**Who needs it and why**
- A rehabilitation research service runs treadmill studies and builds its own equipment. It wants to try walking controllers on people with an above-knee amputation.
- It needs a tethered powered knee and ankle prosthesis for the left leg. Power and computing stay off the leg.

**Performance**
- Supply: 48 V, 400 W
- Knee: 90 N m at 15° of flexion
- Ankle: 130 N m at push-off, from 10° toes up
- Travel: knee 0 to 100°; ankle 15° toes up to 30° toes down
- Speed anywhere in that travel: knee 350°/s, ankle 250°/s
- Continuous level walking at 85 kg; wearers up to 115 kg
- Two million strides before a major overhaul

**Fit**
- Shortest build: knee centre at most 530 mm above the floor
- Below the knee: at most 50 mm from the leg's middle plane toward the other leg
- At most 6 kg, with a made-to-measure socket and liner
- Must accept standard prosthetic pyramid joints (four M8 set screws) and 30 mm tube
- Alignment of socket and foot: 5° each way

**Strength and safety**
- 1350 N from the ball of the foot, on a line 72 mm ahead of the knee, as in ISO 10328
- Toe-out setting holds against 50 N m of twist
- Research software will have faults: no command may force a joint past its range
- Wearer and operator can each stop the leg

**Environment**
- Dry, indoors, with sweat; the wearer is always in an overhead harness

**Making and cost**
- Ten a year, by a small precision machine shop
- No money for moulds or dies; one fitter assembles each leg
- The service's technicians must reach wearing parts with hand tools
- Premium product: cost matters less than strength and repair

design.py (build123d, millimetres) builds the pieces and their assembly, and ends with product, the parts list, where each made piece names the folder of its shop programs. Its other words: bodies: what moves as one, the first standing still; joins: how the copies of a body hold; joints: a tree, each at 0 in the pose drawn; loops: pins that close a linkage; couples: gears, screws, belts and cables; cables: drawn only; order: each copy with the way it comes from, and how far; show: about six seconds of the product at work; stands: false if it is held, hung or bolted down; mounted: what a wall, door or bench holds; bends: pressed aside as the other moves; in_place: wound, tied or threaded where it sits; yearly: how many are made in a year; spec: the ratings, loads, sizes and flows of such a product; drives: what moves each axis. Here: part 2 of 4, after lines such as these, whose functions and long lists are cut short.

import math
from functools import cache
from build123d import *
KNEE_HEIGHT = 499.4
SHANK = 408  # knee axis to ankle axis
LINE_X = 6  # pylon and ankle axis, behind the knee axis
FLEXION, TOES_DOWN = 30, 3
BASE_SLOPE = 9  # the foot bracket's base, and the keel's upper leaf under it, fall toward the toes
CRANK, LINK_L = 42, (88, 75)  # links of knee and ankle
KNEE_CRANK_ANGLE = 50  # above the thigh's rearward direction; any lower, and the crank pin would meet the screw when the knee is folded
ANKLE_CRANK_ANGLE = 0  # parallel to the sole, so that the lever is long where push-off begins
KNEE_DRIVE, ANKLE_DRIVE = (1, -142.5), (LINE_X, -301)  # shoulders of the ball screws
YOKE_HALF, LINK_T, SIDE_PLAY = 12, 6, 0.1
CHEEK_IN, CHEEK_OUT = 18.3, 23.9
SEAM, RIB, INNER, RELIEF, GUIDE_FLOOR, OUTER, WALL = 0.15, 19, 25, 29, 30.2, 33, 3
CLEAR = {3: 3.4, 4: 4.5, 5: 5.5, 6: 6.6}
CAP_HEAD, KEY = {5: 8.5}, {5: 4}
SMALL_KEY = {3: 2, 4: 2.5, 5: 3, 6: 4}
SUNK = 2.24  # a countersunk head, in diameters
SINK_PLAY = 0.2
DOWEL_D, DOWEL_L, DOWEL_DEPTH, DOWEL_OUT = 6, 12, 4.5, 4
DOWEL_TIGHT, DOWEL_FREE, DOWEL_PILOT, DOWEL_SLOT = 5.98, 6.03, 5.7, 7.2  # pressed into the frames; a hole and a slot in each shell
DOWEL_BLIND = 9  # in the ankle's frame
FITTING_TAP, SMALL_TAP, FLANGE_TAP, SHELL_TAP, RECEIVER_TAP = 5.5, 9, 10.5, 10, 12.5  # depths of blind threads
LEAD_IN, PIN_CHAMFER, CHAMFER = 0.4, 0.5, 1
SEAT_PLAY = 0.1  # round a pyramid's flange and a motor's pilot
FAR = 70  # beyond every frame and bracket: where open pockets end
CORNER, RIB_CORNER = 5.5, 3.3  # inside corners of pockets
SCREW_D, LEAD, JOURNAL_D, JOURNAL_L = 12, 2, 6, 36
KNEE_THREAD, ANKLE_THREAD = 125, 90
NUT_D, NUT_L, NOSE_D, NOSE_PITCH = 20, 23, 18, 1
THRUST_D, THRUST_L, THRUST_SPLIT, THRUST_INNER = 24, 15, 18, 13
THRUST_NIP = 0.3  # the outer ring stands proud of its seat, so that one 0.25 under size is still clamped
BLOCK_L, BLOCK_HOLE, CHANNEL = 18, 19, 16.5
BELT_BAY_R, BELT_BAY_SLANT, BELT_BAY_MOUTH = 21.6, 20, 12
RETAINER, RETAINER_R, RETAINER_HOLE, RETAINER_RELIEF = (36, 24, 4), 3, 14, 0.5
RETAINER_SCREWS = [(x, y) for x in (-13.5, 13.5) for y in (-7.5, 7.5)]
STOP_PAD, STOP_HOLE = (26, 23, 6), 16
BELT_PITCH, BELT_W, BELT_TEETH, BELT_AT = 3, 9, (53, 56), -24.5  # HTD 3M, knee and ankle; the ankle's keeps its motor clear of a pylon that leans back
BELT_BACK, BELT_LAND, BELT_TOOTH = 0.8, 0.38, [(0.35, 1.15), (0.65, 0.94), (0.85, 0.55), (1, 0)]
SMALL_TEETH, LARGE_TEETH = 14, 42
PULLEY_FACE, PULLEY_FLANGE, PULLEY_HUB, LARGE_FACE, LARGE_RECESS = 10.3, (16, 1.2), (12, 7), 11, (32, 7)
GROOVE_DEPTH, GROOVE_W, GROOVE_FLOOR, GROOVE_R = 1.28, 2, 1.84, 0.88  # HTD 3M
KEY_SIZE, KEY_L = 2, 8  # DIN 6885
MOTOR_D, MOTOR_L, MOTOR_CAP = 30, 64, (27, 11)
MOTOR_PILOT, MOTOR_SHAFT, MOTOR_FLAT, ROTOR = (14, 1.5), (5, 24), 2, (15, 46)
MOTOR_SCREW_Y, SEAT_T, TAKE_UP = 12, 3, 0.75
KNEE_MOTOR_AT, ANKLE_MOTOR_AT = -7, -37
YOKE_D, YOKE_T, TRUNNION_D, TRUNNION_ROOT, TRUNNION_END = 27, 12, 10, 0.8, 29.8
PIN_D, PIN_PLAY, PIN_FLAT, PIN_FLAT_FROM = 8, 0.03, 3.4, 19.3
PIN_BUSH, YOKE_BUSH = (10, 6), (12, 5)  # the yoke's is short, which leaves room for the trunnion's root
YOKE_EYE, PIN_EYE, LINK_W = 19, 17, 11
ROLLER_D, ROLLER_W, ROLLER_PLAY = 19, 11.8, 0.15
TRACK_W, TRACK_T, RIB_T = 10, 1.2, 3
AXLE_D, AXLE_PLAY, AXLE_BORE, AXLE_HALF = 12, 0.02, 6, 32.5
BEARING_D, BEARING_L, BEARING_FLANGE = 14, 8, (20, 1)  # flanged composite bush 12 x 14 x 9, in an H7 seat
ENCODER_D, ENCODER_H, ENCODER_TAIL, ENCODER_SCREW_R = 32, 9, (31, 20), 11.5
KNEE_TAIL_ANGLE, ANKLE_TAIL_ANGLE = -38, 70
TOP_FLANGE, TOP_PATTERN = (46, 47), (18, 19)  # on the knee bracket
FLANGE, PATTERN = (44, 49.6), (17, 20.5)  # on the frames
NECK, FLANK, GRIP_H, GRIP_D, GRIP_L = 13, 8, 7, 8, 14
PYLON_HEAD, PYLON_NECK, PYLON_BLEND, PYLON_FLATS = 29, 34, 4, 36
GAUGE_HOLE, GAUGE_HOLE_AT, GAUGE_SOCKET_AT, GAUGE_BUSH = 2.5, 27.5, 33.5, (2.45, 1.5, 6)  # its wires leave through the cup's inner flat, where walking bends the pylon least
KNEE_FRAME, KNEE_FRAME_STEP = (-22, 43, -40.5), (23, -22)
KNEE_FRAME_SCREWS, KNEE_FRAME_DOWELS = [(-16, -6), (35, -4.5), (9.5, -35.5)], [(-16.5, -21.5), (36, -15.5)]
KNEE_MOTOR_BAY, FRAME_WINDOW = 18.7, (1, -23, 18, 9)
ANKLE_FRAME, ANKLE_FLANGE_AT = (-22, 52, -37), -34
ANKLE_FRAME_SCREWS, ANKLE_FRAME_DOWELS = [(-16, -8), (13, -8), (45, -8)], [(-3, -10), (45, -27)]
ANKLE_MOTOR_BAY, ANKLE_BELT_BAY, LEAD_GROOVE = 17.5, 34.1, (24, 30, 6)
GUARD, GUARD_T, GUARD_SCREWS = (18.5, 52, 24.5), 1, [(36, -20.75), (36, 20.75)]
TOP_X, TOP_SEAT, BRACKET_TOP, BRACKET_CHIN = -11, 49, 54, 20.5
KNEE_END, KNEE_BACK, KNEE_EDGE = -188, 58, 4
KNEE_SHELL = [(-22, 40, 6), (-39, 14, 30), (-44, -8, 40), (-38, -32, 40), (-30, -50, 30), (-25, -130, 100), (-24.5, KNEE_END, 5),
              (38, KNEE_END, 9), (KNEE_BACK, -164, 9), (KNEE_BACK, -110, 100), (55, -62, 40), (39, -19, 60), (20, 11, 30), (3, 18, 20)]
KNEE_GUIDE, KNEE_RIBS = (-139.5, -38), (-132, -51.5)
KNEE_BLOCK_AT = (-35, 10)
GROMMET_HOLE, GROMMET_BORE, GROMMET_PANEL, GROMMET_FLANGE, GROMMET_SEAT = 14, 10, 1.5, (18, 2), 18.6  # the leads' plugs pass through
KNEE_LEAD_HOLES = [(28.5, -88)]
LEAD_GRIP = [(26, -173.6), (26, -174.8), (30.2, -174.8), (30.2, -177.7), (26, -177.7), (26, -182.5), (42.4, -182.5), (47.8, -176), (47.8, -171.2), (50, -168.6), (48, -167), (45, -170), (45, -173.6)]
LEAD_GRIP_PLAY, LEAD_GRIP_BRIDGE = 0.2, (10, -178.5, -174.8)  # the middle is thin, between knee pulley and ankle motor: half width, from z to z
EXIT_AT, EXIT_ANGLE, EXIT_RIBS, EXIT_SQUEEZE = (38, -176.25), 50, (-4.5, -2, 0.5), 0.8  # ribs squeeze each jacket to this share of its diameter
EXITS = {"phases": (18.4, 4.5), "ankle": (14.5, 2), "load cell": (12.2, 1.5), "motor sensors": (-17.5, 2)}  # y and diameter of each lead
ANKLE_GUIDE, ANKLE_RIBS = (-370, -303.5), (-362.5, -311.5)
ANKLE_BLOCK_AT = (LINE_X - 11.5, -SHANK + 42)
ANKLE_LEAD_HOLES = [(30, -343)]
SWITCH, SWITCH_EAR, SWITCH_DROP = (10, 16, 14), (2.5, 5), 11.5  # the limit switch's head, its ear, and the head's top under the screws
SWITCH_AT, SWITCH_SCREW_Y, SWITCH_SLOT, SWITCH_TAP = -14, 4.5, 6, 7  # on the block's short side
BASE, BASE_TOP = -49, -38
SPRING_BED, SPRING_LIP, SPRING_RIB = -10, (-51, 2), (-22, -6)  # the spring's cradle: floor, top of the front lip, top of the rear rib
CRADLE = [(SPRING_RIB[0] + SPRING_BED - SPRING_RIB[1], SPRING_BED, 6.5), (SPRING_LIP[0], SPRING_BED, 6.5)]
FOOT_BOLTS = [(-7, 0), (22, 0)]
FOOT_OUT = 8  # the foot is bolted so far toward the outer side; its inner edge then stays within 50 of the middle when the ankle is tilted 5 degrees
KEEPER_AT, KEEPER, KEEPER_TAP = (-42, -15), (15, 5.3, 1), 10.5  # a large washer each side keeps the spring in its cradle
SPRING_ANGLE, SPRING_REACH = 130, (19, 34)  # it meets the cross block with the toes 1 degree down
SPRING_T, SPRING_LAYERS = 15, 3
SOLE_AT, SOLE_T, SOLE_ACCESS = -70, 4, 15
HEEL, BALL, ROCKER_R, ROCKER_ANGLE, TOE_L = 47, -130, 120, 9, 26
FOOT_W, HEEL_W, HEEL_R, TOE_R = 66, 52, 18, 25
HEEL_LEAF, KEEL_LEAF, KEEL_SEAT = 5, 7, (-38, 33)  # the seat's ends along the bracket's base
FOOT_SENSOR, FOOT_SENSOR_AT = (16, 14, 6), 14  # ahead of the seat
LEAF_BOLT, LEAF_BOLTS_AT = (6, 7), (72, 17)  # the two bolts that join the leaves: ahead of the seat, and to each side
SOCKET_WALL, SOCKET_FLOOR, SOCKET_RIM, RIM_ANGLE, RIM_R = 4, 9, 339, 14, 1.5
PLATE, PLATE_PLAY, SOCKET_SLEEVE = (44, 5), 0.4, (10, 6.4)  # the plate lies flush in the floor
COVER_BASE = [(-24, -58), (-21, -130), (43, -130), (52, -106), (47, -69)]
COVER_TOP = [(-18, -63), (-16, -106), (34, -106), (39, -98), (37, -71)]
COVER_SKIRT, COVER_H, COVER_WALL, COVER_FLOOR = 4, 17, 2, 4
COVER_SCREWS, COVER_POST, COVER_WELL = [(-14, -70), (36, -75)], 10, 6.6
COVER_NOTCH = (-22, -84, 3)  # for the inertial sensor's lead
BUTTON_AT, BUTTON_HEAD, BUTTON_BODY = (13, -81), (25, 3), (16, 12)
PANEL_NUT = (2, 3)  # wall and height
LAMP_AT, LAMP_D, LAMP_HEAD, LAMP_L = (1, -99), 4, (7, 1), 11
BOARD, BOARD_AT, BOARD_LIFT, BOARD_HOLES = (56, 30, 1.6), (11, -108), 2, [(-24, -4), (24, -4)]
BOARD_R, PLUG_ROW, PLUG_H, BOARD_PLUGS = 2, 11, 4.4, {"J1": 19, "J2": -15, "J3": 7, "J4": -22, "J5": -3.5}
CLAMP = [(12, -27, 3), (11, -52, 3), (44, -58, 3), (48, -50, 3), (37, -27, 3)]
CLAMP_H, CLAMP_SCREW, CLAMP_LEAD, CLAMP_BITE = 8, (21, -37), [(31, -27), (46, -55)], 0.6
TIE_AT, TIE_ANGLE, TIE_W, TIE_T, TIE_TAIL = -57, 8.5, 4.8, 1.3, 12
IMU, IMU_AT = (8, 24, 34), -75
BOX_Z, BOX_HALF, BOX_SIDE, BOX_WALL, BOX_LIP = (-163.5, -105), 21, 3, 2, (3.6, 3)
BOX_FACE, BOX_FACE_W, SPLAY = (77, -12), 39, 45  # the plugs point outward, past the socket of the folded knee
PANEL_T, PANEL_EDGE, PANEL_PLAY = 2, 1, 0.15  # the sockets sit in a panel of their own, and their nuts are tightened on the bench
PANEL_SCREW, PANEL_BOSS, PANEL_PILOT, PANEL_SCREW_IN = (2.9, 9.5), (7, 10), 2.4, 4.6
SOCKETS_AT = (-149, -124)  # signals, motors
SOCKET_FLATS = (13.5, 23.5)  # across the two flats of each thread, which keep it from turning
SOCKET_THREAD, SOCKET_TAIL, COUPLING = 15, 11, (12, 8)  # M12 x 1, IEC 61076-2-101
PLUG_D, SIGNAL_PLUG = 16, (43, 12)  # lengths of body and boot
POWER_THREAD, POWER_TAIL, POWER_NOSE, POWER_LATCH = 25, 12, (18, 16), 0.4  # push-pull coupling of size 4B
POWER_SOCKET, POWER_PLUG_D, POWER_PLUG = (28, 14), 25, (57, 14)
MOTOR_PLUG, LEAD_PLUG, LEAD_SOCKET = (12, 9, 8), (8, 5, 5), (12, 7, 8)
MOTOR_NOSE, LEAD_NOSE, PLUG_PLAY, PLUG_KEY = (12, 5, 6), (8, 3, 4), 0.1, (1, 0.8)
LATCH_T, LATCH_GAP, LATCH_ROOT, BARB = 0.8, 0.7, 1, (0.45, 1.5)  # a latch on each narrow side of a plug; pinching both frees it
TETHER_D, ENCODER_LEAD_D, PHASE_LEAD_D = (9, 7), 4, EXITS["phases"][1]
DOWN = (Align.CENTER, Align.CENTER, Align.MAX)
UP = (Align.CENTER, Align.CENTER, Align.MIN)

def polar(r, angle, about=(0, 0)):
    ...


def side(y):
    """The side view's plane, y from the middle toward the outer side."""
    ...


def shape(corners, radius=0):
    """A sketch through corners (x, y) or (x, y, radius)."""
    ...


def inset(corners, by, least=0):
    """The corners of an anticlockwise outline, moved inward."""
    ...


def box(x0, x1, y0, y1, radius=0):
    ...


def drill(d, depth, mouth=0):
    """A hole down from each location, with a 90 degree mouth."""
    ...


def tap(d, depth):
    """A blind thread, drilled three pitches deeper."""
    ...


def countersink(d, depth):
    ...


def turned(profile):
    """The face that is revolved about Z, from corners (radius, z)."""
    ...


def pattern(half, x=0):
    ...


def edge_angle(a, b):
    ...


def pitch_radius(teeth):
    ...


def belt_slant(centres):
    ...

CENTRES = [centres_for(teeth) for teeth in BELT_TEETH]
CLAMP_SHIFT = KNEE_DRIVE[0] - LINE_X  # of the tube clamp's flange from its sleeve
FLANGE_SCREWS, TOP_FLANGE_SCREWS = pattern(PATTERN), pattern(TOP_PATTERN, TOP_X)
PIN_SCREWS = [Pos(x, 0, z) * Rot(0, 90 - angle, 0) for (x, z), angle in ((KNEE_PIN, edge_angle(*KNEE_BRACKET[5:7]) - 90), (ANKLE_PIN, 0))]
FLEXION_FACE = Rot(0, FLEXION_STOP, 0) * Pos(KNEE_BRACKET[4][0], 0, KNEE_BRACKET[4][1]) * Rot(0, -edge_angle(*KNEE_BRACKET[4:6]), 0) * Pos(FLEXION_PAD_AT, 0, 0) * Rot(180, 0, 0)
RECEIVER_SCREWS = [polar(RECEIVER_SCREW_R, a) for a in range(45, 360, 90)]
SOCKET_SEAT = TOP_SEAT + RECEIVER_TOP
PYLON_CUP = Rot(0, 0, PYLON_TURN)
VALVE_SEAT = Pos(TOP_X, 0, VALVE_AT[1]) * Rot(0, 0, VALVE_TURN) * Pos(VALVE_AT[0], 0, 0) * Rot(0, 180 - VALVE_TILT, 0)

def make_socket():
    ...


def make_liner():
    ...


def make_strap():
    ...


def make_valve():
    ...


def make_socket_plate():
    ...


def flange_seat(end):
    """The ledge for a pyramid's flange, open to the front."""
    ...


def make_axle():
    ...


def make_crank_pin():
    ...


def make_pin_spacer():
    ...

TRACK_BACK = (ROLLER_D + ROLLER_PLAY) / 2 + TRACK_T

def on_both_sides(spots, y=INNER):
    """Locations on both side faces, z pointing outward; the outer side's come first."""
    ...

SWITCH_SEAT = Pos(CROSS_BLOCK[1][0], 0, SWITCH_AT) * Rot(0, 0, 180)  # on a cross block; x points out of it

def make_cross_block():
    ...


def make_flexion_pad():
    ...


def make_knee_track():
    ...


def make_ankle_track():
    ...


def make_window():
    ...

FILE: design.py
# ======== Drive
THRUST_SEAT = THRUST_L - THRUST_NIP


def frame_bores(screws, dowels, dowel_depth, centres, seat):
    """The bearing seat, the retainer's threads, the motor's slots, and the holes for the shells."""
    with Locations((0, 0, THRUST_SEAT - THRUST_L)):
        drill(THRUST_D, THRUST_SEAT, THRUST_D + 2 * LEAD_IN)
        drill(BLOCK_HOLE, BLOCK_L)
        with Locations(*RETAINER_SCREWS):
            tap(3, SMALL_TAP)
    for y in (-MOTOR_SCREW_Y, MOTOR_SCREW_Y):
        extrude(Plane.XY.offset(seat) * motor_slot(centres, y, CLEAR[3]), SEAT_T, mode=Mode.SUBTRACT)
    with Locations(*on_both_sides(screws)):
        tap(4, SHELL_TAP)
    with Locations(*on_both_sides(dowels)):
        drill(DOWEL_TIGHT, dowel_depth, DOWEL_D + 2 * LEAD_IN)
        drill(DOWEL_PILOT, dowel_depth + 1)


def motor_slot(centres, y, width, longer=0):
    """A slot in the motor's seat, which lets the motor move to tighten the belt."""
    with BuildSketch() as slot:
        with Locations((centres + longer / 2, y)):
            SlotCenterToCenter(2 * TAKE_UP + abs(longer), width)
    return slot.sketch.face()


def pilot_slot(k):
    """It is open to the rear in the knee (0), and toward the screw in the ankle (1), whose motor is hooked into the slack belt."""
    return motor_slot(CENTRES[k], 0, MOTOR_PILOT[0] + SEAT_PLAY, (MOTOR_D, -MOTOR_PILOT[0])[k])


def bay(front):
    return box(front, FAR, -CHANNEL, CHANNEL, CORNER)


def belt_bay(rear=FAR):
    """Round the large pulley and along the belt's runs, open to the front."""
    tangent = polar(BELT_BAY_R, 90 - BELT_BAY_SLANT)
    meets = tangent[0] + (tangent[1] - CHANNEL) / math.tan(math.radians(BELT_BAY_SLANT))
    half = [(-FAR, BELT_BAY_MOUTH, 0), (0, BELT_BAY_MOUTH, 0), (*tangent, 0), (meets, CHANNEL, 0), (rear, CHANNEL, CORNER)]
    with BuildSketch() as room:
        Circle(BELT_BAY_R)
        add(shape(half + [(x, -y, r) for x, y, r in half[::-1]]))
    return room.sketch.face()


def knee_step():
    return box(KNEE_FRAME_STEP[0], FAR, -FAR, FAR)


def frame_window():
    x, z, length, height = FRAME_WINDOW
    return box(x - length / 2, x + length / 2, z - height / 2, z + height / 2, 3.5)


def make_knee_frame():
    (front, rear, end), top, seat = KNEE_FRAME, THRUST_SEAT - THRUST_L, KNEE_MOTOR_AT - SEAT_T
    with BuildPart() as frame:
        extrude(Plane.XY.offset(end) * box(front, rear, -INNER, INNER), top - end)
        extrude(Plane.XY.offset(KNEE_FRAME_STEP[1]) * knee_step(), end, mode=Mode.SUBTRACT)
        extrude(Plane.XY.offset(-BLOCK_L) * belt_bay(), end, mode=Mode.SUBTRACT)
        extrude(Plane.XY.offset(seat) * bay(KNEE_MOTOR_BAY), end, mode=Mode.SUBTRACT)
        extrude(Plane.XY.offset(KNEE_MOTOR_AT) * bay(KNEE_MOTOR_BAY), FAR, mode=Mode.SUBTRACT)
        extrude(Plane.XY.offset(seat) * pilot_slot(0), SEAT_T, mode=Mode.SUBTRACT)
        extrude(Plane.XZ * frame_window(), INNER, both=True, mode=Mode.SUBTRACT)
        frame_bores(KNEE_FRAME_SCREWS, KNEE_FRAME_DOWELS, INNER, CENTRES[0], seat)
        with Locations(*[Pos(x, y, end) * Rot(180, 0, 0) for x, y in FLANGE_SCREWS]):
            tap(5, FLANGE_TAP)
    return frame.part


def lead_groove():
    return box(*LEAD_GROOVE[:2], -FAR, FAR)


def make_ankle_frame():
    (front, rear, end), top = ANKLE_FRAME, THRUST_SEAT - THRUST_L
    with BuildPart() as frame:
        extrude(Plane.XY.offset(end) * box(front, rear, -INNER, INNER), top - end)
        extrude(Plane.XY.offset(ANKLE_FLANGE_AT) * flange_seat(FLANGE[0] / 2), -FAR, mode=Mode.SUBTRACT)
        extrude(Plane.XY.offset(-BLOCK_L) * belt_bay(ANKLE_BELT_BAY), end, mode=Mode.SUBTRACT)
        extrude(Plane.XY.offset(end + SEAT_T) * bay(ANKLE_MOTOR_BAY), -end, mode=Mode.SUBTRACT)
        extrude(Plane.XY.offset(end) * pilot_slot(1), SEAT_T, mode=Mode.SUBTRACT)
        frame_bores(ANKLE_FRAME_SCREWS, ANKLE_FRAME_DOWELS, DOWEL_BLIND, CENTRES[1], end)
        with Locations(*[Pos(x, y, ANKLE_FLANGE_AT) * Rot(180, 0, 0) for x, y in FLANGE_SCREWS]):
            tap(5, FLANGE_TAP)
        extrude(side(INNER) * lead_groove(), -LEAD_GROOVE[2], mode=Mode.SUBTRACT)
        with Locations((0, 0, top)), Locations(*GUARD_SCREWS):
            tap(3, SMALL_TAP)
    return frame.part


def guard_outline():
    (front, rear, half), past, inner = GUARD, LEAD_GROOVE[1] + 1, INNER - LEAD_GROOVE[2] - 1
    return shape([(front, -inner), (past, -inner), (past, -half), (rear, -half), (rear, half), (front, half)], 1.5)


def make_belt_guard():
    with BuildPart() as guard:  # shuts the ankle's belt bay
        extrude(guard_outline(), GUARD_T)
        with Locations((0, 0, GUARD_T)), Locations(*GUARD_SCREWS):
            drill(CLEAR[3], GUARD_T)
    return guard.part


def make_retainer():
    with BuildPart() as retainer:
        with BuildSketch():
            RectangleRounded(*RETAINER[:2], RETAINER_R)
            Circle(RETAINER_HOLE / 2, mode=Mode.SUBTRACT)
        extrude(amount=RETAINER[2])
        Cylinder(BLOCK_HOLE / 2, RETAINER_RELIEF, align=UP, mode=Mode.SUBTRACT)  # it bears on the outer ring only
        with Locations((0, 0, RETAINER[2])), Locations(*RETAINER_SCREWS):
            countersink(3, RETAINER[2])
    return retainer.part


def ring(outer, inner, length):
    with BuildPart() as part:
        Cylinder(outer / 2, length, align=UP)
        Hole(inner / 2)
    return part.part


def make_stop_pad():
    with BuildPart() as pad:  # 90 Shore A, under the yoke's whole face: it takes what the amplifier's braking leaves
        with BuildSketch():
            RectangleRounded(*STOP_PAD[:2], 2)
            Circle(STOP_HOLE / 2, mode=Mode.SUBTRACT)
        extrude(amount=STOP_PAD[2])
    return pad.part


def make_yoke():
    r, c = (TRUNNION_D - PIN_PLAY) / 2, PIN_CHAMFER
    half = [(YOKE_D / 2, YOKE_HALF - c, 0), (YOKE_D / 2 - c, YOKE_HALF, 0), (r, YOKE_HALF, TRUNNION_ROOT), (r, TRUNNION_END - c, 0), (r - c, TRUNNION_END, 0), (0, TRUNNION_END, 0)]
    with BuildPart() as yoke:  # its case-hardened trunnions are the rollers' inner races
        revolve(shape(half + [(x, -y, radius) for x, y, radius in half[::-1]]), Axis.Y)
        Box(2 * YOKE_D, 3 * TRUNNION_END, YOKE_T, mode=Mode.INTERSECT)
        Hole(NOSE_D / 2)
    return yoke.part


def link_outline(length):
    with BuildSketch() as outline:
        Circle(YOKE_EYE / 2)
        with Locations((length, 0)):
            Circle(PIN_EYE / 2)
        Rectangle(length, LINK_W, align=(Align.MIN, Align.CENTER))
        fillet([v for v in outline.vertices() if abs(abs(v.Y) - LINK_W / 2) < 1e-6], 12)
    return outline.sketch.face()


def link(length):
    with BuildPart() as part:
        extrude(link_outline(length), LINK_T)
        for x, (d, _) in ((0, YOKE_BUSH), (length, PIN_BUSH)):
            with Locations((x, 0, LINK_T)):
                drill(d, LINK_T, d + 2 * LEAD_IN)
    return part.part


def make_knee_link():
    return link(LINK_L[0])


def make_ankle_link():
    return link(LINK_L[1])


def make_roller():
    with BuildPart() as roller:
        Cylinder(ROLLER_D / 2, ROLLER_W, align=UP)
        chamfer(roller.edges().filter_by(GeomType.CIRCLE), PIN_CHAMFER)
        Hole(TRUNNION_D / 2)
    return roller.part


LARGE_END = BELT_AT - LARGE_FACE / 2  # where the lock nut bears on the large pulley
SMALL_AT = BELT_AT + PULLEY_FACE / 2 + PULLEY_FLANGE[1] + PULLEY_HUB[1]  # where the small pulley's hub ends
KEY_AT = BELT_AT + 1
HUB_SCREWS = [Pos(0, 0, PULLEY_HUB[1] / 2) * Rot(0, 0, a) * Rot(0, 90, 0) for a in (0, 90)]  # z outward; the first meets the shaft's flat


def keyway(floor, length, z):
    return Pos(floor, 0, z) * (Plane.YZ * box(-KEY_SIZE / 2, KEY_SIZE / 2, -length / 2, length / 2))


def ball_screw(length):
    r, j = SCREW_D / 2, JOURNAL_D / 2
    with BuildPart() as screw:
        revolve(turned([(0, -JOURNAL_L), (j - 0.5, -JOURNAL_L), (j, 0.5 - JOURNAL_L), (j, 0), (r, 0), (r, length - 1), (r - 1, length), (0, length)]))
        extrude(keyway(j - 0.6 * KEY_SIZE, KEY_L, KEY_AT), KEY_SIZE, mode=Mode.SUBTRACT)
    return screw.part


def make_knee_ball_screw():
    return ball_screw(KNEE_THREAD)


def make_ankle_ball_screw():
    return ball_screw(ANKLE_THREAD)


def make_ball_nut():
    bore, half = SCREW_D / 2, YOKE_T / 2
    with BuildPart() as nut:
        revolve(turned([(bore, -half), (NOSE_D / 2 - 0.5, -half), (NOSE_D / 2, 0.5 - half), (NOSE_D / 2, half), (NUT_D / 2, half),
                        (NUT_D / 2, half + NUT_L - 1), (NUT_D / 2 - 1, half + NUT_L), (bore, half + NUT_L)]))
    return nut.part


def make_key():
    with BuildPart() as key:
        extrude(keyway(JOURNAL_D / 2 - 0.6 * KEY_SIZE, KEY_L, KEY_AT), KEY_SIZE)
    return key.part


def make_thrust_outer_ring():
    return ring(THRUST_D, THRUST_SPLIT, THRUST_L)


def make_thrust_inner_ring():
    r, end = THRUST_SPLIT / 2 - 0.02, THRUST_INNER / 2
    with BuildPart() as inner:
        revolve(turned([(JOURNAL_D / 2, 0), (end, 0), (end, 0.5), (r, 0.5), (r, THRUST_L - 0.5), (end, THRUST_L - 0.5), (end, THRUST_L), (JOURNAL_D / 2, THRUST_L)]))
    return inner.part


def belt_point(k, s, h):
    """The point s along the knee's (0) or the ankle's (1) belt from the far side of the large pulley, h outside the pitch line."""
    large, small, length, slant = pitch_radius(LARGE_TEETH), pitch_radius(SMALL_TEETH), BELT_TEETH[k] * BELT_PITCH, belt_slant(CENTRES[k])
    s %= length
    way, s = (1, s) if s <= length / 2 else (-1, length - s)
    wrap = large * (math.pi / 2 + slant)
    if s < wrap:
        x, y = polar(large + h, 180 - math.degrees(s / large))
    elif s < wrap + CENTRES[k] * math.cos(slant):
        x, y = polar(s - wrap, -math.degrees(slant), polar(large + h, 90 - math.degrees(slant)))
    else:
        x, y = polar(small + h, math.degrees((length / 2 - s) / small), (CENTRES[k], 0))
    return x, way * y


def timing_belt(k):
    tooth, leaves = [(-u, h) for u, h in BELT_TOOTH[::-1]] + BELT_TOOTH, 90 - math.degrees(belt_slant(CENTRES[k]))
    with BuildPart() as belt:
        with BuildSketch():
            a, b = (polar(pitch_radius(n) + BELT_BACK, leaves, (x, 0)) for n, x in ((LARGE_TEETH, 0), (SMALL_TEETH, CENTRES[k])))
            with BuildLine():
                Line(a, b)
                ThreePointArc(b, belt_point(k, BELT_TEETH[k] * BELT_PITCH / 2, BELT_BACK), (b[0], -b[1]))
                Line((b[0], -b[1]), (a[0], -a[1]))
                ThreePointArc((a[0], -a[1]), belt_point(k, 0, BELT_BACK), a)
            make_face()
            Polygon(*[belt_point(k, i * BELT_PITCH + u, -BELT_LAND - h) for i in range(BELT_TEETH[k]) for u, h in tooth][::-1], align=None, mode=Mode.SUBTRACT)
        extrude(amount=BELT_W / 2, both=True)
    return belt.part


def toothed(teeth, turn=0):
    r = pitch_radius(teeth) - BELT_LAND
    groove = shape([(0.3, GROOVE_W / 2, 0), (-GROOVE_DEPTH, GROOVE_FLOOR / 2, GROOVE_R), (-GROOVE_DEPTH, -GROOVE_FLOOR / 2, GROOVE_R), (0.3, -GROOVE_W / 2, 0)])
    with BuildSketch() as rim:
        Circle(r)
        with PolarLocations(r, teeth, turn):
            add(groove, mode=Mode.SUBTRACT)
    return rim.sketch.face()


def make_large_pulley():
    with BuildPart() as pulley:
        extrude(Plane.XY.offset(BELT_AT) * toothed(LARGE_TEETH), LARGE_FACE / 2, both=True)
        with Locations((0, 0, BELT_AT + LARGE_FACE / 2)):
            drill(*LARGE_RECESS)
        with Locations((0, 0, -THRUST_L)):
            Cylinder(THRUST_INNER / 2, -THRUST_L - LARGE_END, align=DOWN)
            drill(JOURNAL_D, JOURNAL_L)
        extrude(keyway(0, 2 * JOURNAL_L, BELT_AT), JOURNAL_D / 2 + KEY_SIZE / 2, mode=Mode.SUBTRACT)
    return pulley.part


def make_small_pulley():
    teeth_at = PULLEY_HUB[1] + PULLEY_FLANGE[1]
    with BuildPart() as pulley:
        Cylinder(PULLEY_HUB[0] / 2, PULLEY_HUB[1], align=UP)
        extrude(Plane.XY.offset(teeth_at) * toothed(SMALL_TEETH, 180 / SMALL_TEETH), PULLEY_FACE)
        with Locations((0, 0, PULLEY_HUB[1]), (0, 0, teeth_at + PULLEY_FACE)):
            Cylinder(PULLEY_FLANGE[0] / 2, PULLEY_FLANGE[1], align=UP)
        Hole(MOTOR_SHAFT[0] / 2)
        with Locations(*HUB_SCREWS):
            Cylinder(1.53, PULLEY_HUB[0], align=UP, mode=Mode.SUBTRACT)
    return pulley.part


def make_motor_stator():
    with BuildPart() as stator:
        Cylinder(MOTOR_D / 2, MOTOR_L, align=UP)
        chamfer(stator.edges().filter_by(GeomType.CIRCLE), 0.5)
        Cylinder(MOTOR_PILOT[0] / 2, MOTOR_PILOT[1], align=DOWN)
        with Locations((0, 0, MOTOR_L / 2)):
            Cylinder(ROTOR[0] / 2 + 0.4, ROTOR[1] + 0.4, mode=Mode.SUBTRACT)
        Hole(MOTOR_SHAFT[0] / 2 + 0.02)
        with Locations((0, -MOTOR_SCREW_Y), (0, MOTOR_SCREW_Y)):
            Cylinder(1.5, 6.5, align=UP, mode=Mode.SUBTRACT)
    return stator.part


def make_motor_rotor():
    with BuildPart() as rotor:
        with Locations((0, 0, MOTOR_L / 2)):
            Cylinder(ROTOR[0] / 2, ROTOR[1])
        with Locations((0, 0, -MOTOR_SHAFT[1])):
            Cylinder(MOTOR_SHAFT[0] / 2, MOTOR_SHAFT[1] + MOTOR_L - 1, align=UP)
        with Locations((MOTOR_FLAT + 1, 0, -MOTOR_SHAFT[1])):
            Box(2, MOTOR_SHAFT[0], MOTOR_SHAFT[1] - 3, align=UP, mode=Mode.SUBTRACT)
    return rotor.part


def plug_nose(nose, play=0):
    """The section of a lead's plug and of its socket; a groove in one side keys them."""
    (width, thickness, _), (key, depth) = nose, PLUG_KEY
    with BuildSketch() as section:
        Rectangle(width + play, thickness + play)
        with Locations((0, (thickness + play) / 2)):
            Rectangle(key - play, 2 * depth, mode=Mode.SUBTRACT)
    return section.sketch.face()


def lead_plug(size, nose):
    (width, thickness, depth), (barb, ramp) = nose, BARB
    with BuildPart() as plug:
        Box(*size, align=UP)
        chamfer(plug.edges().group_by(Axis.Z)[-1].filter_by(Axis.X), 0.8)
        extrude(plug_nose(nose), -depth)
        for edge in (-width / 2, width / 2):
            extrude(Plane.XZ * shape([(edge, -depth), (edge + math.copysign(barb, edge), ramp - depth), (edge, ramp - depth)]), thickness / 2, both=True)
            with Locations((edge - math.copysign(LATCH_T + LATCH_GAP / 2, edge), 0, size[2] - LATCH_ROOT)):
                Box(LATCH_GAP, size[1], size[2] + depth, align=DOWN, mode=Mode.SUBTRACT)
    return plug.part


def socket_room(nose):
    """The room for a plug's nose, undercut for its barbs."""
    (width, thickness, depth), (barb, ramp) = nose, BARB
    with BuildPart() as room:
        extrude(plug_nose(nose, PLUG_PLAY), -depth - 0.5)
        with Locations((0, 0, ramp - depth + PLUG_PLAY / 2)):
            Box(width + 2 * barb + PLUG_PLAY, thickness + PLUG_PLAY, ramp + 0.5, align=DOWN)
    return room.part


# The sockets of a motor's phases and of its sensors, and that of a joint's encoder; z points outward
CAP_SOCKETS = [Plane((0, hand * MOTOR_CAP[0] / 2, MOTOR_L + MOTOR_CAP[1] / 2), x_dir=(1, 0, 0), z_dir=(0, hand, 0)) for hand in (1, -1)]
ENCODER_SOCKET = Plane((ENCODER_TAIL[0], 0, ENCODER_H / 2 - 0.5), x_dir=(0, 1, 0), z_dir=(1, 0, 0))
FOOT_SOCKET = Plane((0, FOOT_SENSOR[1] / 2, FOOT_SENSOR[2] / 2), x_dir=(1, 0, 0), z_dir=(0, 1, 0))
SWITCH_SOCKET = Plane((SWITCH[0] / 2, 0, -SWITCH_DROP - SWITCH[2]), x_dir=(0, 1, 0), z_dir=(0, 0, -1))


def make_lead_socket():
    with BuildPart() as socket:  # where the leads of ankle and pylon part from the knee's
        Box(*LEAD_SOCKET, align=DOWN)
        add(socket_room(LEAD_NOSE), mode=Mode.SUBTRACT)
    return socket.part


def make_limit_switch():
    (length, width, height), (ear, margin) = SWITCH, SWITCH_EAR
    with BuildPart() as switch:  # set in its slots so that the knee's ball nut trips it 1 degree past straight
        extrude(Plane.YZ * box(-width / 2, width / 2, -SWITCH_DROP - height, margin, 1), ear)
        extrude(Plane.YZ * box(-width / 2, width / 2, -SWITCH_DROP - height, -SWITCH_DROP, 1), length)
        with BuildSketch(Plane.YZ), Locations((-SWITCH_SCREW_Y, 0), (SWITCH_SCREW_Y, 0)):
            SlotOverall(SWITCH_SLOT, CLEAR[3], rotation=90)
        extrude(amount=ear, mode=Mode.SUBTRACT)
        add(SWITCH_SOCKET * socket_room(LEAD_NOSE), mode=Mode.SUBTRACT)
    return switch.part


def make_motor_encoder():
    with BuildPart() as cap:
        with Locations((0, 0, MOTOR_L)):
            Cylinder(MOTOR_CAP[0] / 2, MOTOR_CAP[1], align=UP)
        fillet(cap.edges().sort_by(Axis.Z)[-1], 1.5)
        for socket in CAP_SOCKETS:
            add(socket * socket_room(MOTOR_NOSE), mode=Mode.SUBTRACT)
    return cap.part


# ======== Joint bearings and encoders
def make_joint_bearing():
    with BuildPart() as bush:
        Cylinder(BEARING_D / 2, BEARING_L, align=DOWN)
        chamfer(bush.edges().sort_by(Axis.Z)[0], 0.6, 0.6 * math.tan(math.radians(20)), reference=bush.faces().filter_by(GeomType.CYLINDER)[0])
        Cylinder(BEARING_FLANGE[0] / 2, BEARING_FLANGE[1], align=UP)
        Hole(AXLE_D / 2)
        fillet(bush.edges().group_by(Axis.Z)[-1].sort_by(SortBy.RADIUS)[0], 0.9 * BEARING_FLANGE[1])
        with Locations((0, -BEARING_FLANGE[0] / 2, 0)):  # the joint of the rolled strip
            Box(0.1 + 0.008 * BEARING_D, BEARING_FLANGE[0], 3 * BEARING_L, mode=Mode.SUBTRACT)
    return bush.part


def make_joint_encoder():
    with BuildPart() as encoder:
        with BuildSketch():
            Circle(ENCODER_D / 2)
            with Locations((ENCODER_TAIL[0] / 2, 0)):
                RectangleRounded(*ENCODER_TAIL, 3)
        extrude(amount=ENCODER_H)
        chamfer(encoder.faces().sort_by(Axis.Z)[-1].edges(), 1)
        Cylinder(AXLE_D / 2, ENCODER_H / 2, align=UP, mode=Mode.SUBTRACT)
        with Locations((0, -ENCODER_SCREW_R, ENCODER_H), (0, ENCODER_SCREW_R, ENCODER_H)):
            drill(CLEAR[3], ENCODER_H)
            drill(6, 3)
        add(ENCODER_SOCKET * socket_room(LEAD_NOSE), mode=Mode.SUBTRACT)
    return encoder.part


def make_encoder_magnet():
    with BuildPart() as magnet:
        Cylinder(AXLE_D / 2 - 1, 4, align=UP)
        Cylinder(AXLE_BORE / 2 - 0.03, 8, align=DOWN)
    return magnet.part


# ======== Foot
def spring_outline():
    near, far = (polar(r, SPRING_ANGLE) for r in SPRING_REACH)
    return shape([*CRADLE[::-1], SPRING_RIB, near, far, (SPRING_LIP[0], SPRING_LIP[1] + 2)], 1.5)


def make_ankle_spring():
    with BuildPart() as spring:  # one layer, 90 Shore A: it loads as the shank rolls forward, and is pressed into the corner of its cradle
        extrude(spring_outline(), SPRING_T)
    return spring.part


def heel_outline():
    return shape([(BALL, -FOOT_W / 2, 0), (HEEL, -HEEL_W / 2, HEEL_R), (HEEL, HEEL_W / 2, HEEL_R), (BALL, FOOT_W / 2, 0)])


def toe_outline():
    return shape([(BALL, FOOT_W / 2, 0), (BALL - TOE_L, FOOT_W / 2, TOE_R), (BALL - TOE_L, -FOOT_W / 2, TOE_R), (BALL, -FOOT_W / 2, 0)])


def foot_layer(low, high):
    """The foot's outline between two heights above the ground side: flat heel, rocker and raised toe."""
    rocker = Axis((BALL, 0, SOLE_AT + ROCKER_R), (0, 1, 0))
    level = Plane.XY.offset(SOLE_AT + low)
    with BuildPart() as layer:
        extrude(level * heel_outline(), high - low)
        revolve(Plane.YZ.offset(BALL) * box(-FOOT_W / 2, FOOT_W / 2, SOLE_AT + low, SOLE_AT + high), rocker, ROCKER_ANGLE)
        extrude((level * toe_outline()).rotate(rocker, ROCKER_ANGLE), high - low)
    return layer.part


def under_base(x, depth=0):
    """A place along the bracket's base, and so far under it, seen level with the sole."""
    return polar(BASE - depth, 90 + BASE_SLOPE, polar(x, BASE_SLOPE))


def under_base_at(height, depth):
    """Where a line so far under the base reaches a height."""
    x, z = under_base(0, depth)
    return x + (height - z) / math.tan(math.radians(BASE_SLOPE)), height


BOLT_SEATS = [Rot(0, -BASE_SLOPE, 0) * Pos(x, y, BASE - KEEL_LEAF) * Rot(180, 0, 0) for x, y in FOOT_BOLTS]  # z points out of the countersinks
BOLT_ACCESS = [(seat.position.X + (seat.position.Z - SOLE_AT - SOLE_T / 2) * math.tan(math.radians(BASE_SLOPE)), seat.position.Y) for seat in BOLT_SEATS]
INSTEP = [(BALL, SOLE_AT + SOLE_T + HEEL_LEAF + 1), under_base(KEEL_SEAT[0])]  # the forefoot's top, from the ball to the seat
INSTEP_FACE = Pos(INSTEP[1][0], 0, INSTEP[1][1]) * Rot(0, -edge_angle(*INSTEP), 0)
LEAF_BOLTS = [INSTEP_FACE * Pos(-LEAF_BOLTS_AT[0], hand * LEAF_BOLTS_AT[1], 0) for hand in (-1, 1)]


def make_sole():
    with BuildPart() as sole:
        add(foot_layer(0, SOLE_T))
        with Locations((0, 0, SOLE_AT + SOLE_T)), Locations(*BOLT_ACCESS):
            drill(SOLE_ACCESS, SOLE_T)
    return sole.part


def make_foot_keel():
    low, toe = SOLE_AT + SOLE_T + HEEL_LEAF, BALL - ROCKER_R
    with BuildPart() as keel:  # two laminated leaves, joined under the forefoot: the upper is bolted on and runs out there, the lower springs at the heel
        add(foot_layer(SOLE_T, 40))
        extrude(Plane.XZ * shape([(toe, SOLE_AT), (HEEL, SOLE_AT), (HEEL, low), (*under_base_at(low, KEEL_LEAF), 1), under_base(KEEL_SEAT[1], KEEL_LEAF), under_base(KEEL_SEAT[1]),
                                  (*INSTEP[1], 60), INSTEP[0], (toe, INSTEP[0][1])]), FOOT_W, both=True, mode=Mode.INTERSECT)
        add(foot_layer(SOLE_T, SOLE_T + HEEL_LEAF))
        with Locations(*BOLT_SEATS):
            countersink(6, KEEL_LEAF)
            Cylinder(SOLE_ACCESS / 2 - 0.5, -BASE, align=UP, mode=Mode.SUBTRACT)
        with Locations(*LEAF_BOLTS):
            drill(LEAF_BOLT[0], 2 * LEAF_BOLT[1])
    return keel.part


def make_foot_sensor():
    with BuildPart() as sensor:
        Box(*FOOT_SENSOR, align=UP)
        chamfer(sensor.faces().sort_by(Axis.Z)[-1].edges(), 0.5)
        add(FOOT_SOCKET * socket_room(LEAD_NOSE), mode=Mode.SUBTRACT)
    return sensor.part

# ======== Covers and electrics
def make_board_cover():
    with BuildPart() as cover:
        for by, mode in ((0, Mode.ADD), (COVER_WALL, Mode.SUBTRACT)):
            base, top = shape(inset(COVER_BASE, by)), shape(inset(COVER_TOP, by / 2))
            loft([base, Pos(0, 0, COVER_SKIRT - by / 2) * base, Pos(0, 0, COVER_H - by) * top], ruled=True, mode=mode)
        with Locations(*COVER_SCREWS):
            Cylinder(COVER_POST / 2, COVER_H - 1, align=UP)
        with Locations((0, 0, COVER_H)):
            with Locations(*COVER_SCREWS):
                drill(CLEAR[3], COVER_H)
                drill(COVER_WELL, COVER_H - COVER_FLOOR)
            with Locations(BUTTON_AT):
                drill(BUTTON_BODY[0] + 0.3, COVER_WALL)
            with Locations(LAMP_AT):
                drill(LAMP_D + 0.2, COVER_WALL)
        with Locations(COVER_NOTCH[:2]):
            Box(4 * COVER_WALL, COVER_NOTCH[2], COVER_NOTCH[2], align=UP, mode=Mode.SUBTRACT)
    return cover.part


def make_stop_button():
    with BuildPart() as button:
        Cylinder(BUTTON_HEAD[0] / 2, BUTTON_HEAD[1], align=UP)
        fillet(button.edges().sort_by(Axis.Z)[-1], 1.5)
        with Locations((0, 0, BUTTON_HEAD[1])):  # the gap round the plunger
            Torus(BUTTON_BODY[0] / 2 + 1, 0.4, mode=Mode.SUBTRACT)
        Cylinder(BUTTON_BODY[0] / 2, BUTTON_BODY[1], align=DOWN)
    return button.part


def panel_nut(d):
    r, (wall, height) = d / 2, PANEL_NUT
    with BuildPart() as nut:
        revolve(turned([(r + 0.2, 0), (r + wall, 0), (r + wall, height - 0.3), (r + wall - 0.3, height), (r + 0.2, height), (r, height - 0.2), (r, 0.2)]))
        with Locations((0, 0, height)), PolarLocations(r + wall / 2, 4):  # slots for a pin spanner
            Box(2 * wall, 2, 1.2, align=DOWN, mode=Mode.SUBTRACT)
    return nut.part


def make_grommet():
    flange, thickness = GROMMET_FLANGE
    with BuildPart() as rubber:
        with Locations((0, 0, thickness / 2), (0, 0, -GROMMET_PANEL - thickness / 2)):
            Cylinder(flange / 2, thickness)
        fillet(rubber.edges().filter_by(GeomType.CIRCLE), 0.4 * thickness)
        Cylinder(GROMMET_HOLE / 2, GROMMET_PANEL, align=DOWN)
        Hole(GROMMET_BORE / 2)
        fillet([e for e in rubber.edges().filter_by(GeomType.CIRCLE) if math.isclose(e.radius, GROMMET_BORE / 2)], 0.2 * thickness)
    return rubber.part


def make_light_pipe():
    with BuildPart() as pipe:
        Cylinder(LAMP_HEAD[0] / 2, LAMP_HEAD[1], align=UP)
        Cylinder(LAMP_D / 2, LAMP_L, align=DOWN)
    return pipe.part


def make_signal_board():
    with BuildPart() as board:
        with BuildSketch():
            RectangleRounded(*BOARD[:2], BOARD_R)
            with Locations(*BOARD_HOLES):
                Circle(1.6, mode=Mode.SUBTRACT)
        extrude(amount=BOARD[2])
    return board.part


def make_lead_clamp():
    (x0, y0), (x1, y1) = CLAMP_LEAD
    with BuildPart() as clamp:
        extrude(shape(CLAMP), CLAMP_H)
        chamfer(clamp.faces().sort_by(Axis.Z)[-1].edges(), 1.5)
        with Locations(Plane(((x0 + x1) / 2, (y0 + y1) / 2, ENCODER_LEAD_D / 2), x_dir=(0, 0, 1), z_dir=(x1 - x0, y1 - y0, 0))):
            Cylinder(ENCODER_LEAD_D / 2 + 0.2, 50, mode=Mode.SUBTRACT)
            Box(ENCODER_LEAD_D, ENCODER_LEAD_D + 0.4, 50, align=(Align.MAX, Align.CENTER, Align.CENTER), mode=Mode.SUBTRACT)
            with Locations(*[(ENCODER_LEAD_D / 2 - CLAMP_BITE, 0, z) for z in (-7, 0, 7)]):  # ribs that grip the lead's jacket
                Box(2, ENCODER_LEAD_D + 2, 1.5, align=(Align.MIN, Align.CENTER, Align.CENTER))
        with Locations((*CLAMP_SCREW, CLAMP_H)):
            drill(CLEAR[3], CLAMP_H)
            drill(COVER_WELL, 2)
    return clamp.part


def lead_exit(name):
    """Where a lead lies in the grip; z points along it, into the knee."""
    return Pos(EXIT_AT[0], EXITS[name][0], EXIT_AT[1]) * Rot(0, 90 - EXIT_ANGLE, 0)


def exit_wall(d):
    """One wall of a lead's slot, from its flared mouth past the ribs: half width, and place along the lead."""
    free, tight = d / 2 + 0.2, EXIT_SQUEEZE * d / 2
    ribs = [corner for u in EXIT_RIBS for corner in ((free, u - 0.9), (tight, u - 0.4), (tight, u + 0.4), (free, u + 0.9))]
    return [(free + 2, EXIT_RIBS[0] - 9), (free, EXIT_RIBS[0] - 1.5), *ribs, (free, EXIT_RIBS[-1] + 20)]


def make_lead_grip():
    half, low, high = LEAD_GRIP_BRIDGE
    with BuildPart() as grip:  # the leads are pressed in from its ends; the shells shut the slots, and hold it by its fork and its lip
        extrude(Plane.XZ * shape(LEAD_GRIP), INNER - LEAD_GRIP_PLAY, both=True)
        for z0, z1 in ((low - FAR, low), (high, high + FAR)):
            extrude(Plane.XZ * box(0, FAR, z0, z1), half, both=True, mode=Mode.SUBTRACT)
        for name, (y, d) in EXITS.items():
            place, wall = lead_exit(name), exit_wall(d)
            extrude(place * turned(wall + [(-r, u) for r, u in wall[::-1]]), INNER, dir=(0, y, 0), mode=Mode.SUBTRACT)
            revolve(place * turned([(0, wall[0][1]), *wall, (0, wall[-1][1])]), Axis(place), mode=Mode.SUBTRACT)
    return grip.part


TIE_PLACE = Pos(0, 0, TIE_AT) * Rot(0, TIE_ANGLE, 0)


def make_cable_tie():
    with BuildPart() as tie:
        for by, mode in ((TIE_T, Mode.ADD), (0, Mode.SUBTRACT)):
            with BuildPart(mode=mode) as skin:
                extrude(Plane.XZ * shape(inset(KNEE_SHELL, -by)), OUTER + by, both=True)
                fillet([e for k in (0, -1) for e in skin.faces().sort_by(Axis.Y)[k].edges()], KNEE_EDGE + by)
        with Locations(TIE_PLACE):
            Box(200, 200, TIE_W, mode=Mode.INTERSECT)
            with Locations((KNEE_SHELL[4][0] - 5.3, -20, 0)):  # ratchet head, and the cut tail
                Box(7, 7, TIE_W + 2)
                Box(TIE_TAIL, TIE_T, TIE_W, align=(Align.MAX, Align.CENTER, Align.CENTER))
    return tie.part


def make_imu():
    with BuildPart() as imu:
        Box(*IMU, align=(Align.MAX, Align.CENTER, Align.CENTER))
        chamfer(imu.faces().sort_by(Axis.X)[0].edges(), 1.5)
    return imu.part


BOX_MIDDLE = sum(BOX_Z) / 2
PANEL_FACE = Plane((*BOX_FACE, BOX_MIDDLE), x_dir=(0, 0, -1), z_dir=(*polar(1, -SPLAY), 0)).location  # the panel's outer face; x points down
PANEL_HALF = ((BOX_Z[1] - BOX_Z[0]) / 2 + PANEL_EDGE, BOX_FACE_W / 2)
PANEL_SCREWS = pattern([half - PANEL_SCREW_IN for half in PANEL_HALF])
PANEL_HOLES = [(BOX_MIDDLE - z, 0) for z in SOCKETS_AT]
BOX_OUTLETS = [PANEL_FACE * Pos(*spot) for spot in PANEL_HOLES]


def make_socket_box():
    (low, high), inside, outside = BOX_Z, KNEE_BACK - WALL - 0.2, KNEE_BACK + 0.2
    near, far = (polar(end * BOX_FACE_W / 2, 90 - SPLAY, polar(-PANEL_T, -SPLAY, BOX_FACE)) for end in (-1, 1))
    back = polar(BOX_FACE_W * 0.75, 180 - SPLAY, far)
    plan = [(outside, near[1]), near, far, back, (outside, back[1])]
    inner = [corner[:2] for corner in inset(plan, BOX_SIDE)]
    hollow = [*inner[:2], *(polar(2 * BOX_SIDE, -SPLAY, corner) for corner in inner[1:3]), *inner[3:]]  # open toward the panel
    across = lambda x, half, z0, z1, r: Plane.YZ.offset(x) * box(-half, half, z0, z1, r)
    seat, (boss, boss_depth) = PANEL_FACE * Pos(0, 0, -PANEL_T), PANEL_BOSS
    with BuildPart() as housing:  # its lips are shut in behind the shells' rear walls
        extrude(Plane.XY.offset(low - PANEL_EDGE) * shape(plan), high - low + 2 * PANEL_EDGE)
        extrude(across(inside, BOX_HALF, low, high, 1), WALL + 1)
        extrude(across(inside, BOX_HALF + BOX_LIP[0], low + 7, high - 9, 1), -BOX_LIP[1])
        extrude(Plane.XY.offset(low + BOX_WALL) * shape(hollow), high - low - 2 * BOX_WALL, mode=Mode.SUBTRACT)
        extrude(across(outside + BOX_SIDE, BOX_HALF - BOX_WALL, low + BOX_WALL, high - BOX_WALL, 1), -30, mode=Mode.SUBTRACT)
        with Locations(seat), Locations(*PANEL_SCREWS):
            Cylinder(boss / 2, boss_depth, align=DOWN)
            drill(PANEL_PILOT, boss_depth - 1.5, PANEL_SCREW[0] + 0.3)
    return housing.part


def flatted(d, across):
    """A socket's thread with its two flats."""
    with BuildSketch() as section:
        Circle(d / 2)
        Rectangle(2 * d, across, mode=Mode.INTERSECT)
    return section.sketch.face()


def make_connector_panel():
    with BuildPart() as panel:
        with BuildSketch():
            RectangleRounded(2 * PANEL_HALF[0], 2 * PANEL_HALF[1], 1)
            for spot, d, across in zip(PANEL_HOLES, (SOCKET_THREAD, POWER_THREAD), SOCKET_FLATS):
                with Locations(spot):
                    add(flatted(d + 2 * PANEL_PLAY, across + PANEL_PLAY), mode=Mode.SUBTRACT)
            with Locations(*PANEL_SCREWS):
                Circle(CLEAR[3] / 2, mode=Mode.SUBTRACT)
        extrude(amount=PANEL_T)
    return panel.part


def make_panel_socket():
    with BuildPart() as socket:
        Cylinder(SOCKET_THREAD / 2 + 2, 2, align=UP)
        extrude(flatted(SOCKET_THREAD, SOCKET_FLATS[0]), -SOCKET_TAIL)
        with Locations((0, 0, 2)):
            drill(COUPLING[0], COUPLING[1] + 1, COUPLING[0] + 1)
    return socket.part


def make_signal_plug():
    r, (length, boot) = PLUG_D / 2, SIGNAL_PLUG
    with BuildPart() as plug:
        revolve(turned([(0, -COUPLING[1]), (COUPLING[0] / 2, -COUPLING[1]), (COUPLING[0] / 2, 0), (r, 0), (r, 8), (r + 0.7, 9), (r + 0.7, 22), (r, 23), (r, length - 6), (r - 1, length - 6),
                        (r - 1, length), (5, length + boot), (0, length + boot)]))
    return plug.part


def make_power_socket():
    (d, height), (bore, depth) = POWER_SOCKET, POWER_NOSE
    with BuildPart() as socket:
        Cylinder(d / 2, height, align=UP)
        chamfer(socket.edges().sort_by(Axis.Z)[-1], CHAMFER)
        extrude(flatted(POWER_THREAD, SOCKET_FLATS[1]), -POWER_TAIL)
        with Locations((0, 0, height)):
            drill(bore + 0.1, depth + 0.5, bore + 2)
        with Locations((0, 0, height - depth + 4)):  # the groove for the latches
            drill(bore + 4 * POWER_LATCH, 4.5)
    return socket.part


def make_power_plug():
    r, (length, boot), nose, depth = POWER_PLUG_D / 2, POWER_PLUG, POWER_NOSE[0] / 2, POWER_NOSE[1]
    with BuildPart() as plug:
        revolve(turned([(0, 0), (nose - 0.8, 0), (nose - 0.8, -depth), (nose, -depth), (nose + POWER_LATCH, 3.9 - depth), (nose, 3.9 - depth), (nose, 0), (r - 1, 0), (r, 1), (r, length - 16),
                        (r - 2, length - 14), (r - 2, length), (TETHER_D[0] / 2 + 1.5, length + boot), (0, length + boot)]))
        with PolarLocations(nose, 6):  # slits between the latches
            Box(4, 1, depth, align=DOWN, mode=Mode.SUBTRACT)
    return plug.part


# ======== Standard fasteners
def hex_socket(z, key, depth):
    extrude(Plane.XY.offset(z) * shape([polar(key / math.sqrt(3), a) for a in range(0, 360, 60)]), -depth, mode=Mode.SUBTRACT)


def shank_of(d, length):
    return [(0, -length), (0.4 * d, -length), (d / 2, 0.1 * d - length)]


def cap_screw(d, length):
    r = CAP_HEAD[d] / 2
    with BuildPart() as screw:
        revolve(turned([*shank_of(d, length), (d / 2, 0), (r, 0), (r, 0.9 * d), (r - 0.1 * d, d), (0, d)]))
        hex_socket(d, KEY[d], 0.55 * d)
    return screw.part


def button_screw(d, length):
    with BuildPart() as screw:
        revolve(turned([*shank_of(d, length), (d / 2, 0), (0.95 * d, 0), (0.95 * d, 0.1 * d), (0.75 * d, 0.38 * d), (0.45 * d, 0.55 * d), (0, 0.55 * d)]))
        hex_socket(0.55 * d, SMALL_KEY[d], 0.35 * d)
    return screw.part


def sunk_screw(d, length):
    with BuildPart() as screw:
        revolve(turned([*shank_of(d, length), (d / 2, (1 - SUNK) * d / 2), (SUNK * d / 2, 0), (0, 0)]))
        hex_socket(0, SMALL_KEY[d], 0.4 * d)
    return screw.part


def set_screw(d, length):
    with BuildPart() as screw:
        revolve(turned([*shank_of(d, length), (d / 2, 0), (0, 0)]))
        hex_socket(0, d / 2, 0.4 * length)
    return screw.part


def tapping_screw(d, length):
    with BuildPart() as screw:
        revolve(turned([(0, -length), (0.1 * d, -length), (d / 2, 0.8 * d - length), (d / 2, 0), (0.95 * d, 0), (0.95 * d, 0.48 * d), (0.62 * d, 0.83 * d), (0, 0.83 * d)]))
        with Locations((0, 0, 0.83 * d)), PolarLocations(0, 2, angular_range=180):  # cross recess
            Box(d, 0.25 * d, 0.5 * d, align=DOWN, mode=Mode.SUBTRACT)
    return screw.part


def make_lock_nut():
    with BuildPart() as nut:
        with BuildSketch():
            RegularPolygon(5, 6, major_radius=False)
            Circle(JOURNAL_D / 2, mode=Mode.SUBTRACT)
        extrude(amount=5.2)
    return nut.part


def make_dowel():
    with BuildPart() as dowel:
        Cylinder(DOWEL_D / 2, DOWEL_L, align=UP)
        chamfer(dowel.edges().filter_by(GeomType.CIRCLE), LEAD_IN)
    return dowel.part


# ======== Places
THIGH = Pos(0, 0, KNEE_HEIGHT)
SHIN = THIGH * Rot(0, -FLEXION, 0)
ANKLE = SHIN * Pos(LINE_X, 0, -SHANK)
TREAD = ANKLE * Rot(0, -TOES_DOWN, 0) * Pos(0, -FOOT_OUT, 0)
FOOT = ANKLE * Rot(0, -TOES_DOWN - BASE_SLOPE, 0)
DRIVES = [SHIN * Pos(KNEE_DRIVE[0], 0, KNEE_DRIVE[1]), SHIN * Pos(ANKLE_DRIVE[0], 0, ANKLE_DRIVE[1]) * Rot(180, 0, 0)]
MOTORS = [DRIVES[0] * Pos(CENTRES[0], 0, KNEE_MOTOR_AT), DRIVES[1] * Pos(CENTRES[1], 0, ANKLE_MOTOR_AT) * Rot(180, 0, 0)]
PULLEY_TURNS = [0 if teeth % 2 else 180 / SMALL_TEETH for teeth in BELT_TEETH]  # a belt with an even number of teeth meets the motor's pulley half a tooth on
SMALL_PULLEYS = [drive * Pos(centres, 0, SMALL_AT) * Rot(180, 0, 0) * Rot(0, 0, turn) for drive, centres, turn in zip(DRIVES, CENTRES, PULLEY_TURNS)]
PINS = [THIGH * PIN_SCREWS[0], FOOT * PIN_SCREWS[1]]
PYRAMIDS = [THIGH * Pos(TOP_X, 0, TOP_SEAT), SHIN * Pos(LINE_X, 0, ANKLE_DRIVE[1] - ANKLE_FLANGE_AT)]
CUPS = [PYRAMIDS[0], PYRAMIDS[1] * PYLON_CUP]
TUBE_CLAMP = SHIN * Pos(LINE_X, 0, KNEE_DRIVE[1] + KNEE_FRAME[2]) * Rot(180, 0, 0)
FLANGES = [(PYRAMIDS[0], pattern(TOP_PATTERN)), (TUBE_CLAMP, pattern(PATTERN, CLAMP_SHIFT)), (PYRAMIDS[1], FLANGE_SCREWS)]
AXLES = [THIGH * Plane.XZ.location * Rot(0, 0, -90), FOOT * Plane.XZ.location * Rot(0, 0, 90)]  # z toward the encoder, x through the flats
OUTSIDE = SHIN * side(OUTER).location
ENCODERS = [OUTSIDE * Rot(0, 0, KNEE_TAIL_ANGLE), ANKLE * side(OUTER).location * Rot(0, 0, ANKLE_TAIL_ANGLE)]
BLOCKS = [SHIN * Pos(KNEE_BLOCK_AT[0], 0, KNEE_BLOCK_AT[1]) * Rot(0, 0, 180), SHIN * Pos(ANKLE_BLOCK_AT[0], 0, ANKLE_BLOCK_AT[1])]
GROMMETS = [SHIN * Plane((x, -RELIEF - GROMMET_PANEL, z), z_dir=(0, -1, 0)).location for x, z in KNEE_LEAD_HOLES + ANKLE_LEAD_HOLES]
OUTLETS = [SHIN * outlet for outlet in BOX_OUTLETS]
LEAD_JOINT = DRIVES[1] * Pos(sum(LEAD_GROOVE[:2]) / 2 + 1.5, LEAD_SOCKET[1] / 2 + 0.5 - INNER, ANKLE_FRAME[2] - LEAD_SOCKET[2]) * Rot(180, 0, 0)
FLEXION_PADS = [SHIN * Pos(0, hand * (RIB + INNER) / 2, 0) * FLEXION_FACE for hand in (-1, 1)]
TRACKS = [[SHIN * Plane((x + wall * TRACK_BACK, hand * (GUIDE_FLOOR - TRACK_W / 2), sum(ends) / 2), x_dir=(0, 0, wall * hand), z_dir=(-wall, 0, 0)).location for hand in (-1, 1) for wall in (-1, 1)]
          for x, ends in ((KNEE_DRIVE[0], KNEE_GUIDE), (ANKLE_DRIVE[0], ANKLE_GUIDE))]
GAUGE_JOINT = PYRAMIDS[1] * Pos(0, (PYLON_FLATS + LEAD_SOCKET[1]) / 2, GAUGE_SOCKET_AT)
SWITCH_PLACE = BLOCKS[0] * SWITCH_SEAT
SENSOR_PLACE = TREAD * INSTEP_FACE * Pos(-FOOT_SENSOR_AT, 0, 0) * Rot(0, 0, 180)  # its socket faces the outer side
PANEL = SHIN * PANEL_FACE
# The sockets of the small plugs: both encoders, the ankle's lead, load cell, foot sensor, limit switch
LEAD_SOCKETS = [*(spot * ENCODER_SOCKET.location for spot in ENCODERS), LEAD_JOINT, GAUGE_JOINT, SENSOR_PLACE * FOOT_SOCKET.location, SWITCH_PLACE * SWITCH_SOCKET.location]
KEEPERS = [FOOT * spot for spot in on_both_sides([KEEPER_AT], CHEEK_OUT)]
(FRONT_X0, FRONT_Z0, _), (FRONT_X1, FRONT_Z1, _) = KNEE_SHELL[4:6]
FRONT_SLOPE = (FRONT_X1 - FRONT_X0) / (FRONT_Z1 - FRONT_Z0)
IMU_PLACE = SHIN * Pos(FRONT_X0 + (IMU_AT - FRONT_Z0) * FRONT_SLOPE, 0, IMU_AT) * Rot(0, math.degrees(math.atan(FRONT_SLOPE)), 0)


def yoke_at(joint, angle):
    """How far the yoke stands from the screw's shoulder, at an angle of the knee (0) or the ankle (1)."""
    if joint == 0:
        x, z = polar(CRANK, KNEE_CRANK_ANGLE - angle, (-KNEE_DRIVE[0], -KNEE_DRIVE[1]))
    else:
        x, z = polar(CRANK, -ANKLE_CRANK_ANGLE - angle, (0, SHANK + ANKLE_DRIVE[1]))
    return z - math.sqrt(LINK_L[joint]**2 - x**2)


POSE = (FLEXION, TOES_DOWN)
GUARD_PLACE = DRIVES[1] * Pos(0, 0, THRUST_SEAT - THRUST_L)
YOKES = [drive * Pos(0, 0, yoke_at(k, POSE[k])) for k, drive in enumerate(DRIVES)]
LINKS = [Plane(yoke.position + Vector(0, way * (YOKE_HALF + SIDE_PLAY), 0), x_dir=pin.position - yoke.position, z_dir=(0, way, 0)).location
         for yoke, pin in zip(YOKES, PINS) for way in (-1, 1)]
ROLLERS = [yoke * Plane((0, way * (YOKE_HALF + LINK_T + 2 * SIDE_PLAY), 0), z_dir=(0, way, 0)).location for yoke, hand in zip(YOKES, (1, -1)) for way in (-hand, hand)]
SPACERS = [pin * Rot(0, -90, 0) * Rot(90, 0, 0) for pin in PINS]  # z along the pin, x through its flats
SUNK_SEAT = Pos(0, 0, -SINK_PLAY / 2)

if __name__ == "__main__":
    grip_screw, small_sunk, flange_screw, keeper_screw = set_screw(GRIP_D, GRIP_L), sunk_screw(3, 12), cap_screw(5, 14), button_screw(5, 10)
    shell_screw, block_screw, foot_bolt, socket_screw = sunk_screw(4, 16), sunk_screw(5, 16), sunk_screw(6, 16), sunk_screw(6, 25)
    short_button, long_button, dowel, lock_nut, key = button_screw(3, 8), button_screw(3, 12), make_dowel(), make_lock_nut(), make_key()
    axle_screw, flat_screw, hub_screw = set_screw(3, 6), set_screw(3, 4), set_screw(3, 3)
    axle, crank_pin, spacer, roller, yoke = make_axle(), make_crank_pin(), make_pin_spacer(), make_roller(), make_yoke()
    knee_link, ankle_link, knee_track, ankle_track = make_knee_link(), make_ankle_link(), make_knee_track(), make_ankle_track()
    retainer, stop_pad, flexion_pad, cross_block, window = make_retainer(), make_stop_pad(), make_flexion_pad(), make_cross_block(), make_window()
    outer_ring, inner_ring, ball_nut = make_thrust_outer_ring(), make_thrust_inner_ring(), make_ball_nut()
    large_pulley, small_pulley = make_large_pulley(), make_small_pulley()
    stator, rotor, motor_encoder = make_motor_stator(), make_motor_rotor(), make_motor_encoder()
    bearing, spring, grommet = make_joint_bearing(), make_ankle_spring(), make_grommet()
    yoke_bush, pin_bush = ring(YOKE_BUSH[0], TRUNNION_D, YOKE_BUSH[1]), ring(PIN_BUSH[0], PIN_D, PIN_BUSH[1])
    encoder, magnet, board_spacer = make_joint_encoder(), make_encoder_magnet(), ring(6, 3.2, BOARD_LIFT)
    sleeve, keeper, angled_plug, straight_plug = ring(*SOCKET_SLEEVE, SOCKET_FLOOR), ring(*KEEPER), lead_plug(MOTOR_PLUG, MOTOR_NOSE), lead_plug(LEAD_PLUG, LEAD_NOSE)
    lead_socket, panel_screw, leaf_bolt = make_lead_socket(), tapping_screw(*PANEL_SCREW), button_screw(*LEAF_BOLT)
    plate_place = THIGH * Pos(TOP_X, 0, SOCKET_SEAT + SOCKET_FLOOR)
    flip = Rot(180, 0, 0)
    assembly = Compound(children=[
        THIGH * make_socket(),  # Socket-1
        THIGH * make_liner(),  # Liner-1
        THIGH * make_strap(),  # Tether strap-1
        THIGH * VALVE_SEAT * make_valve(),  # Suction valve-1
        plate_place * make_socket_plate(),  # Socket plate-1
        *[plate_place * Pos(x, y, -SOCKET_FLOOR) * sleeve for x, y in RECEIVER_SCREWS],  # Socket sleeve
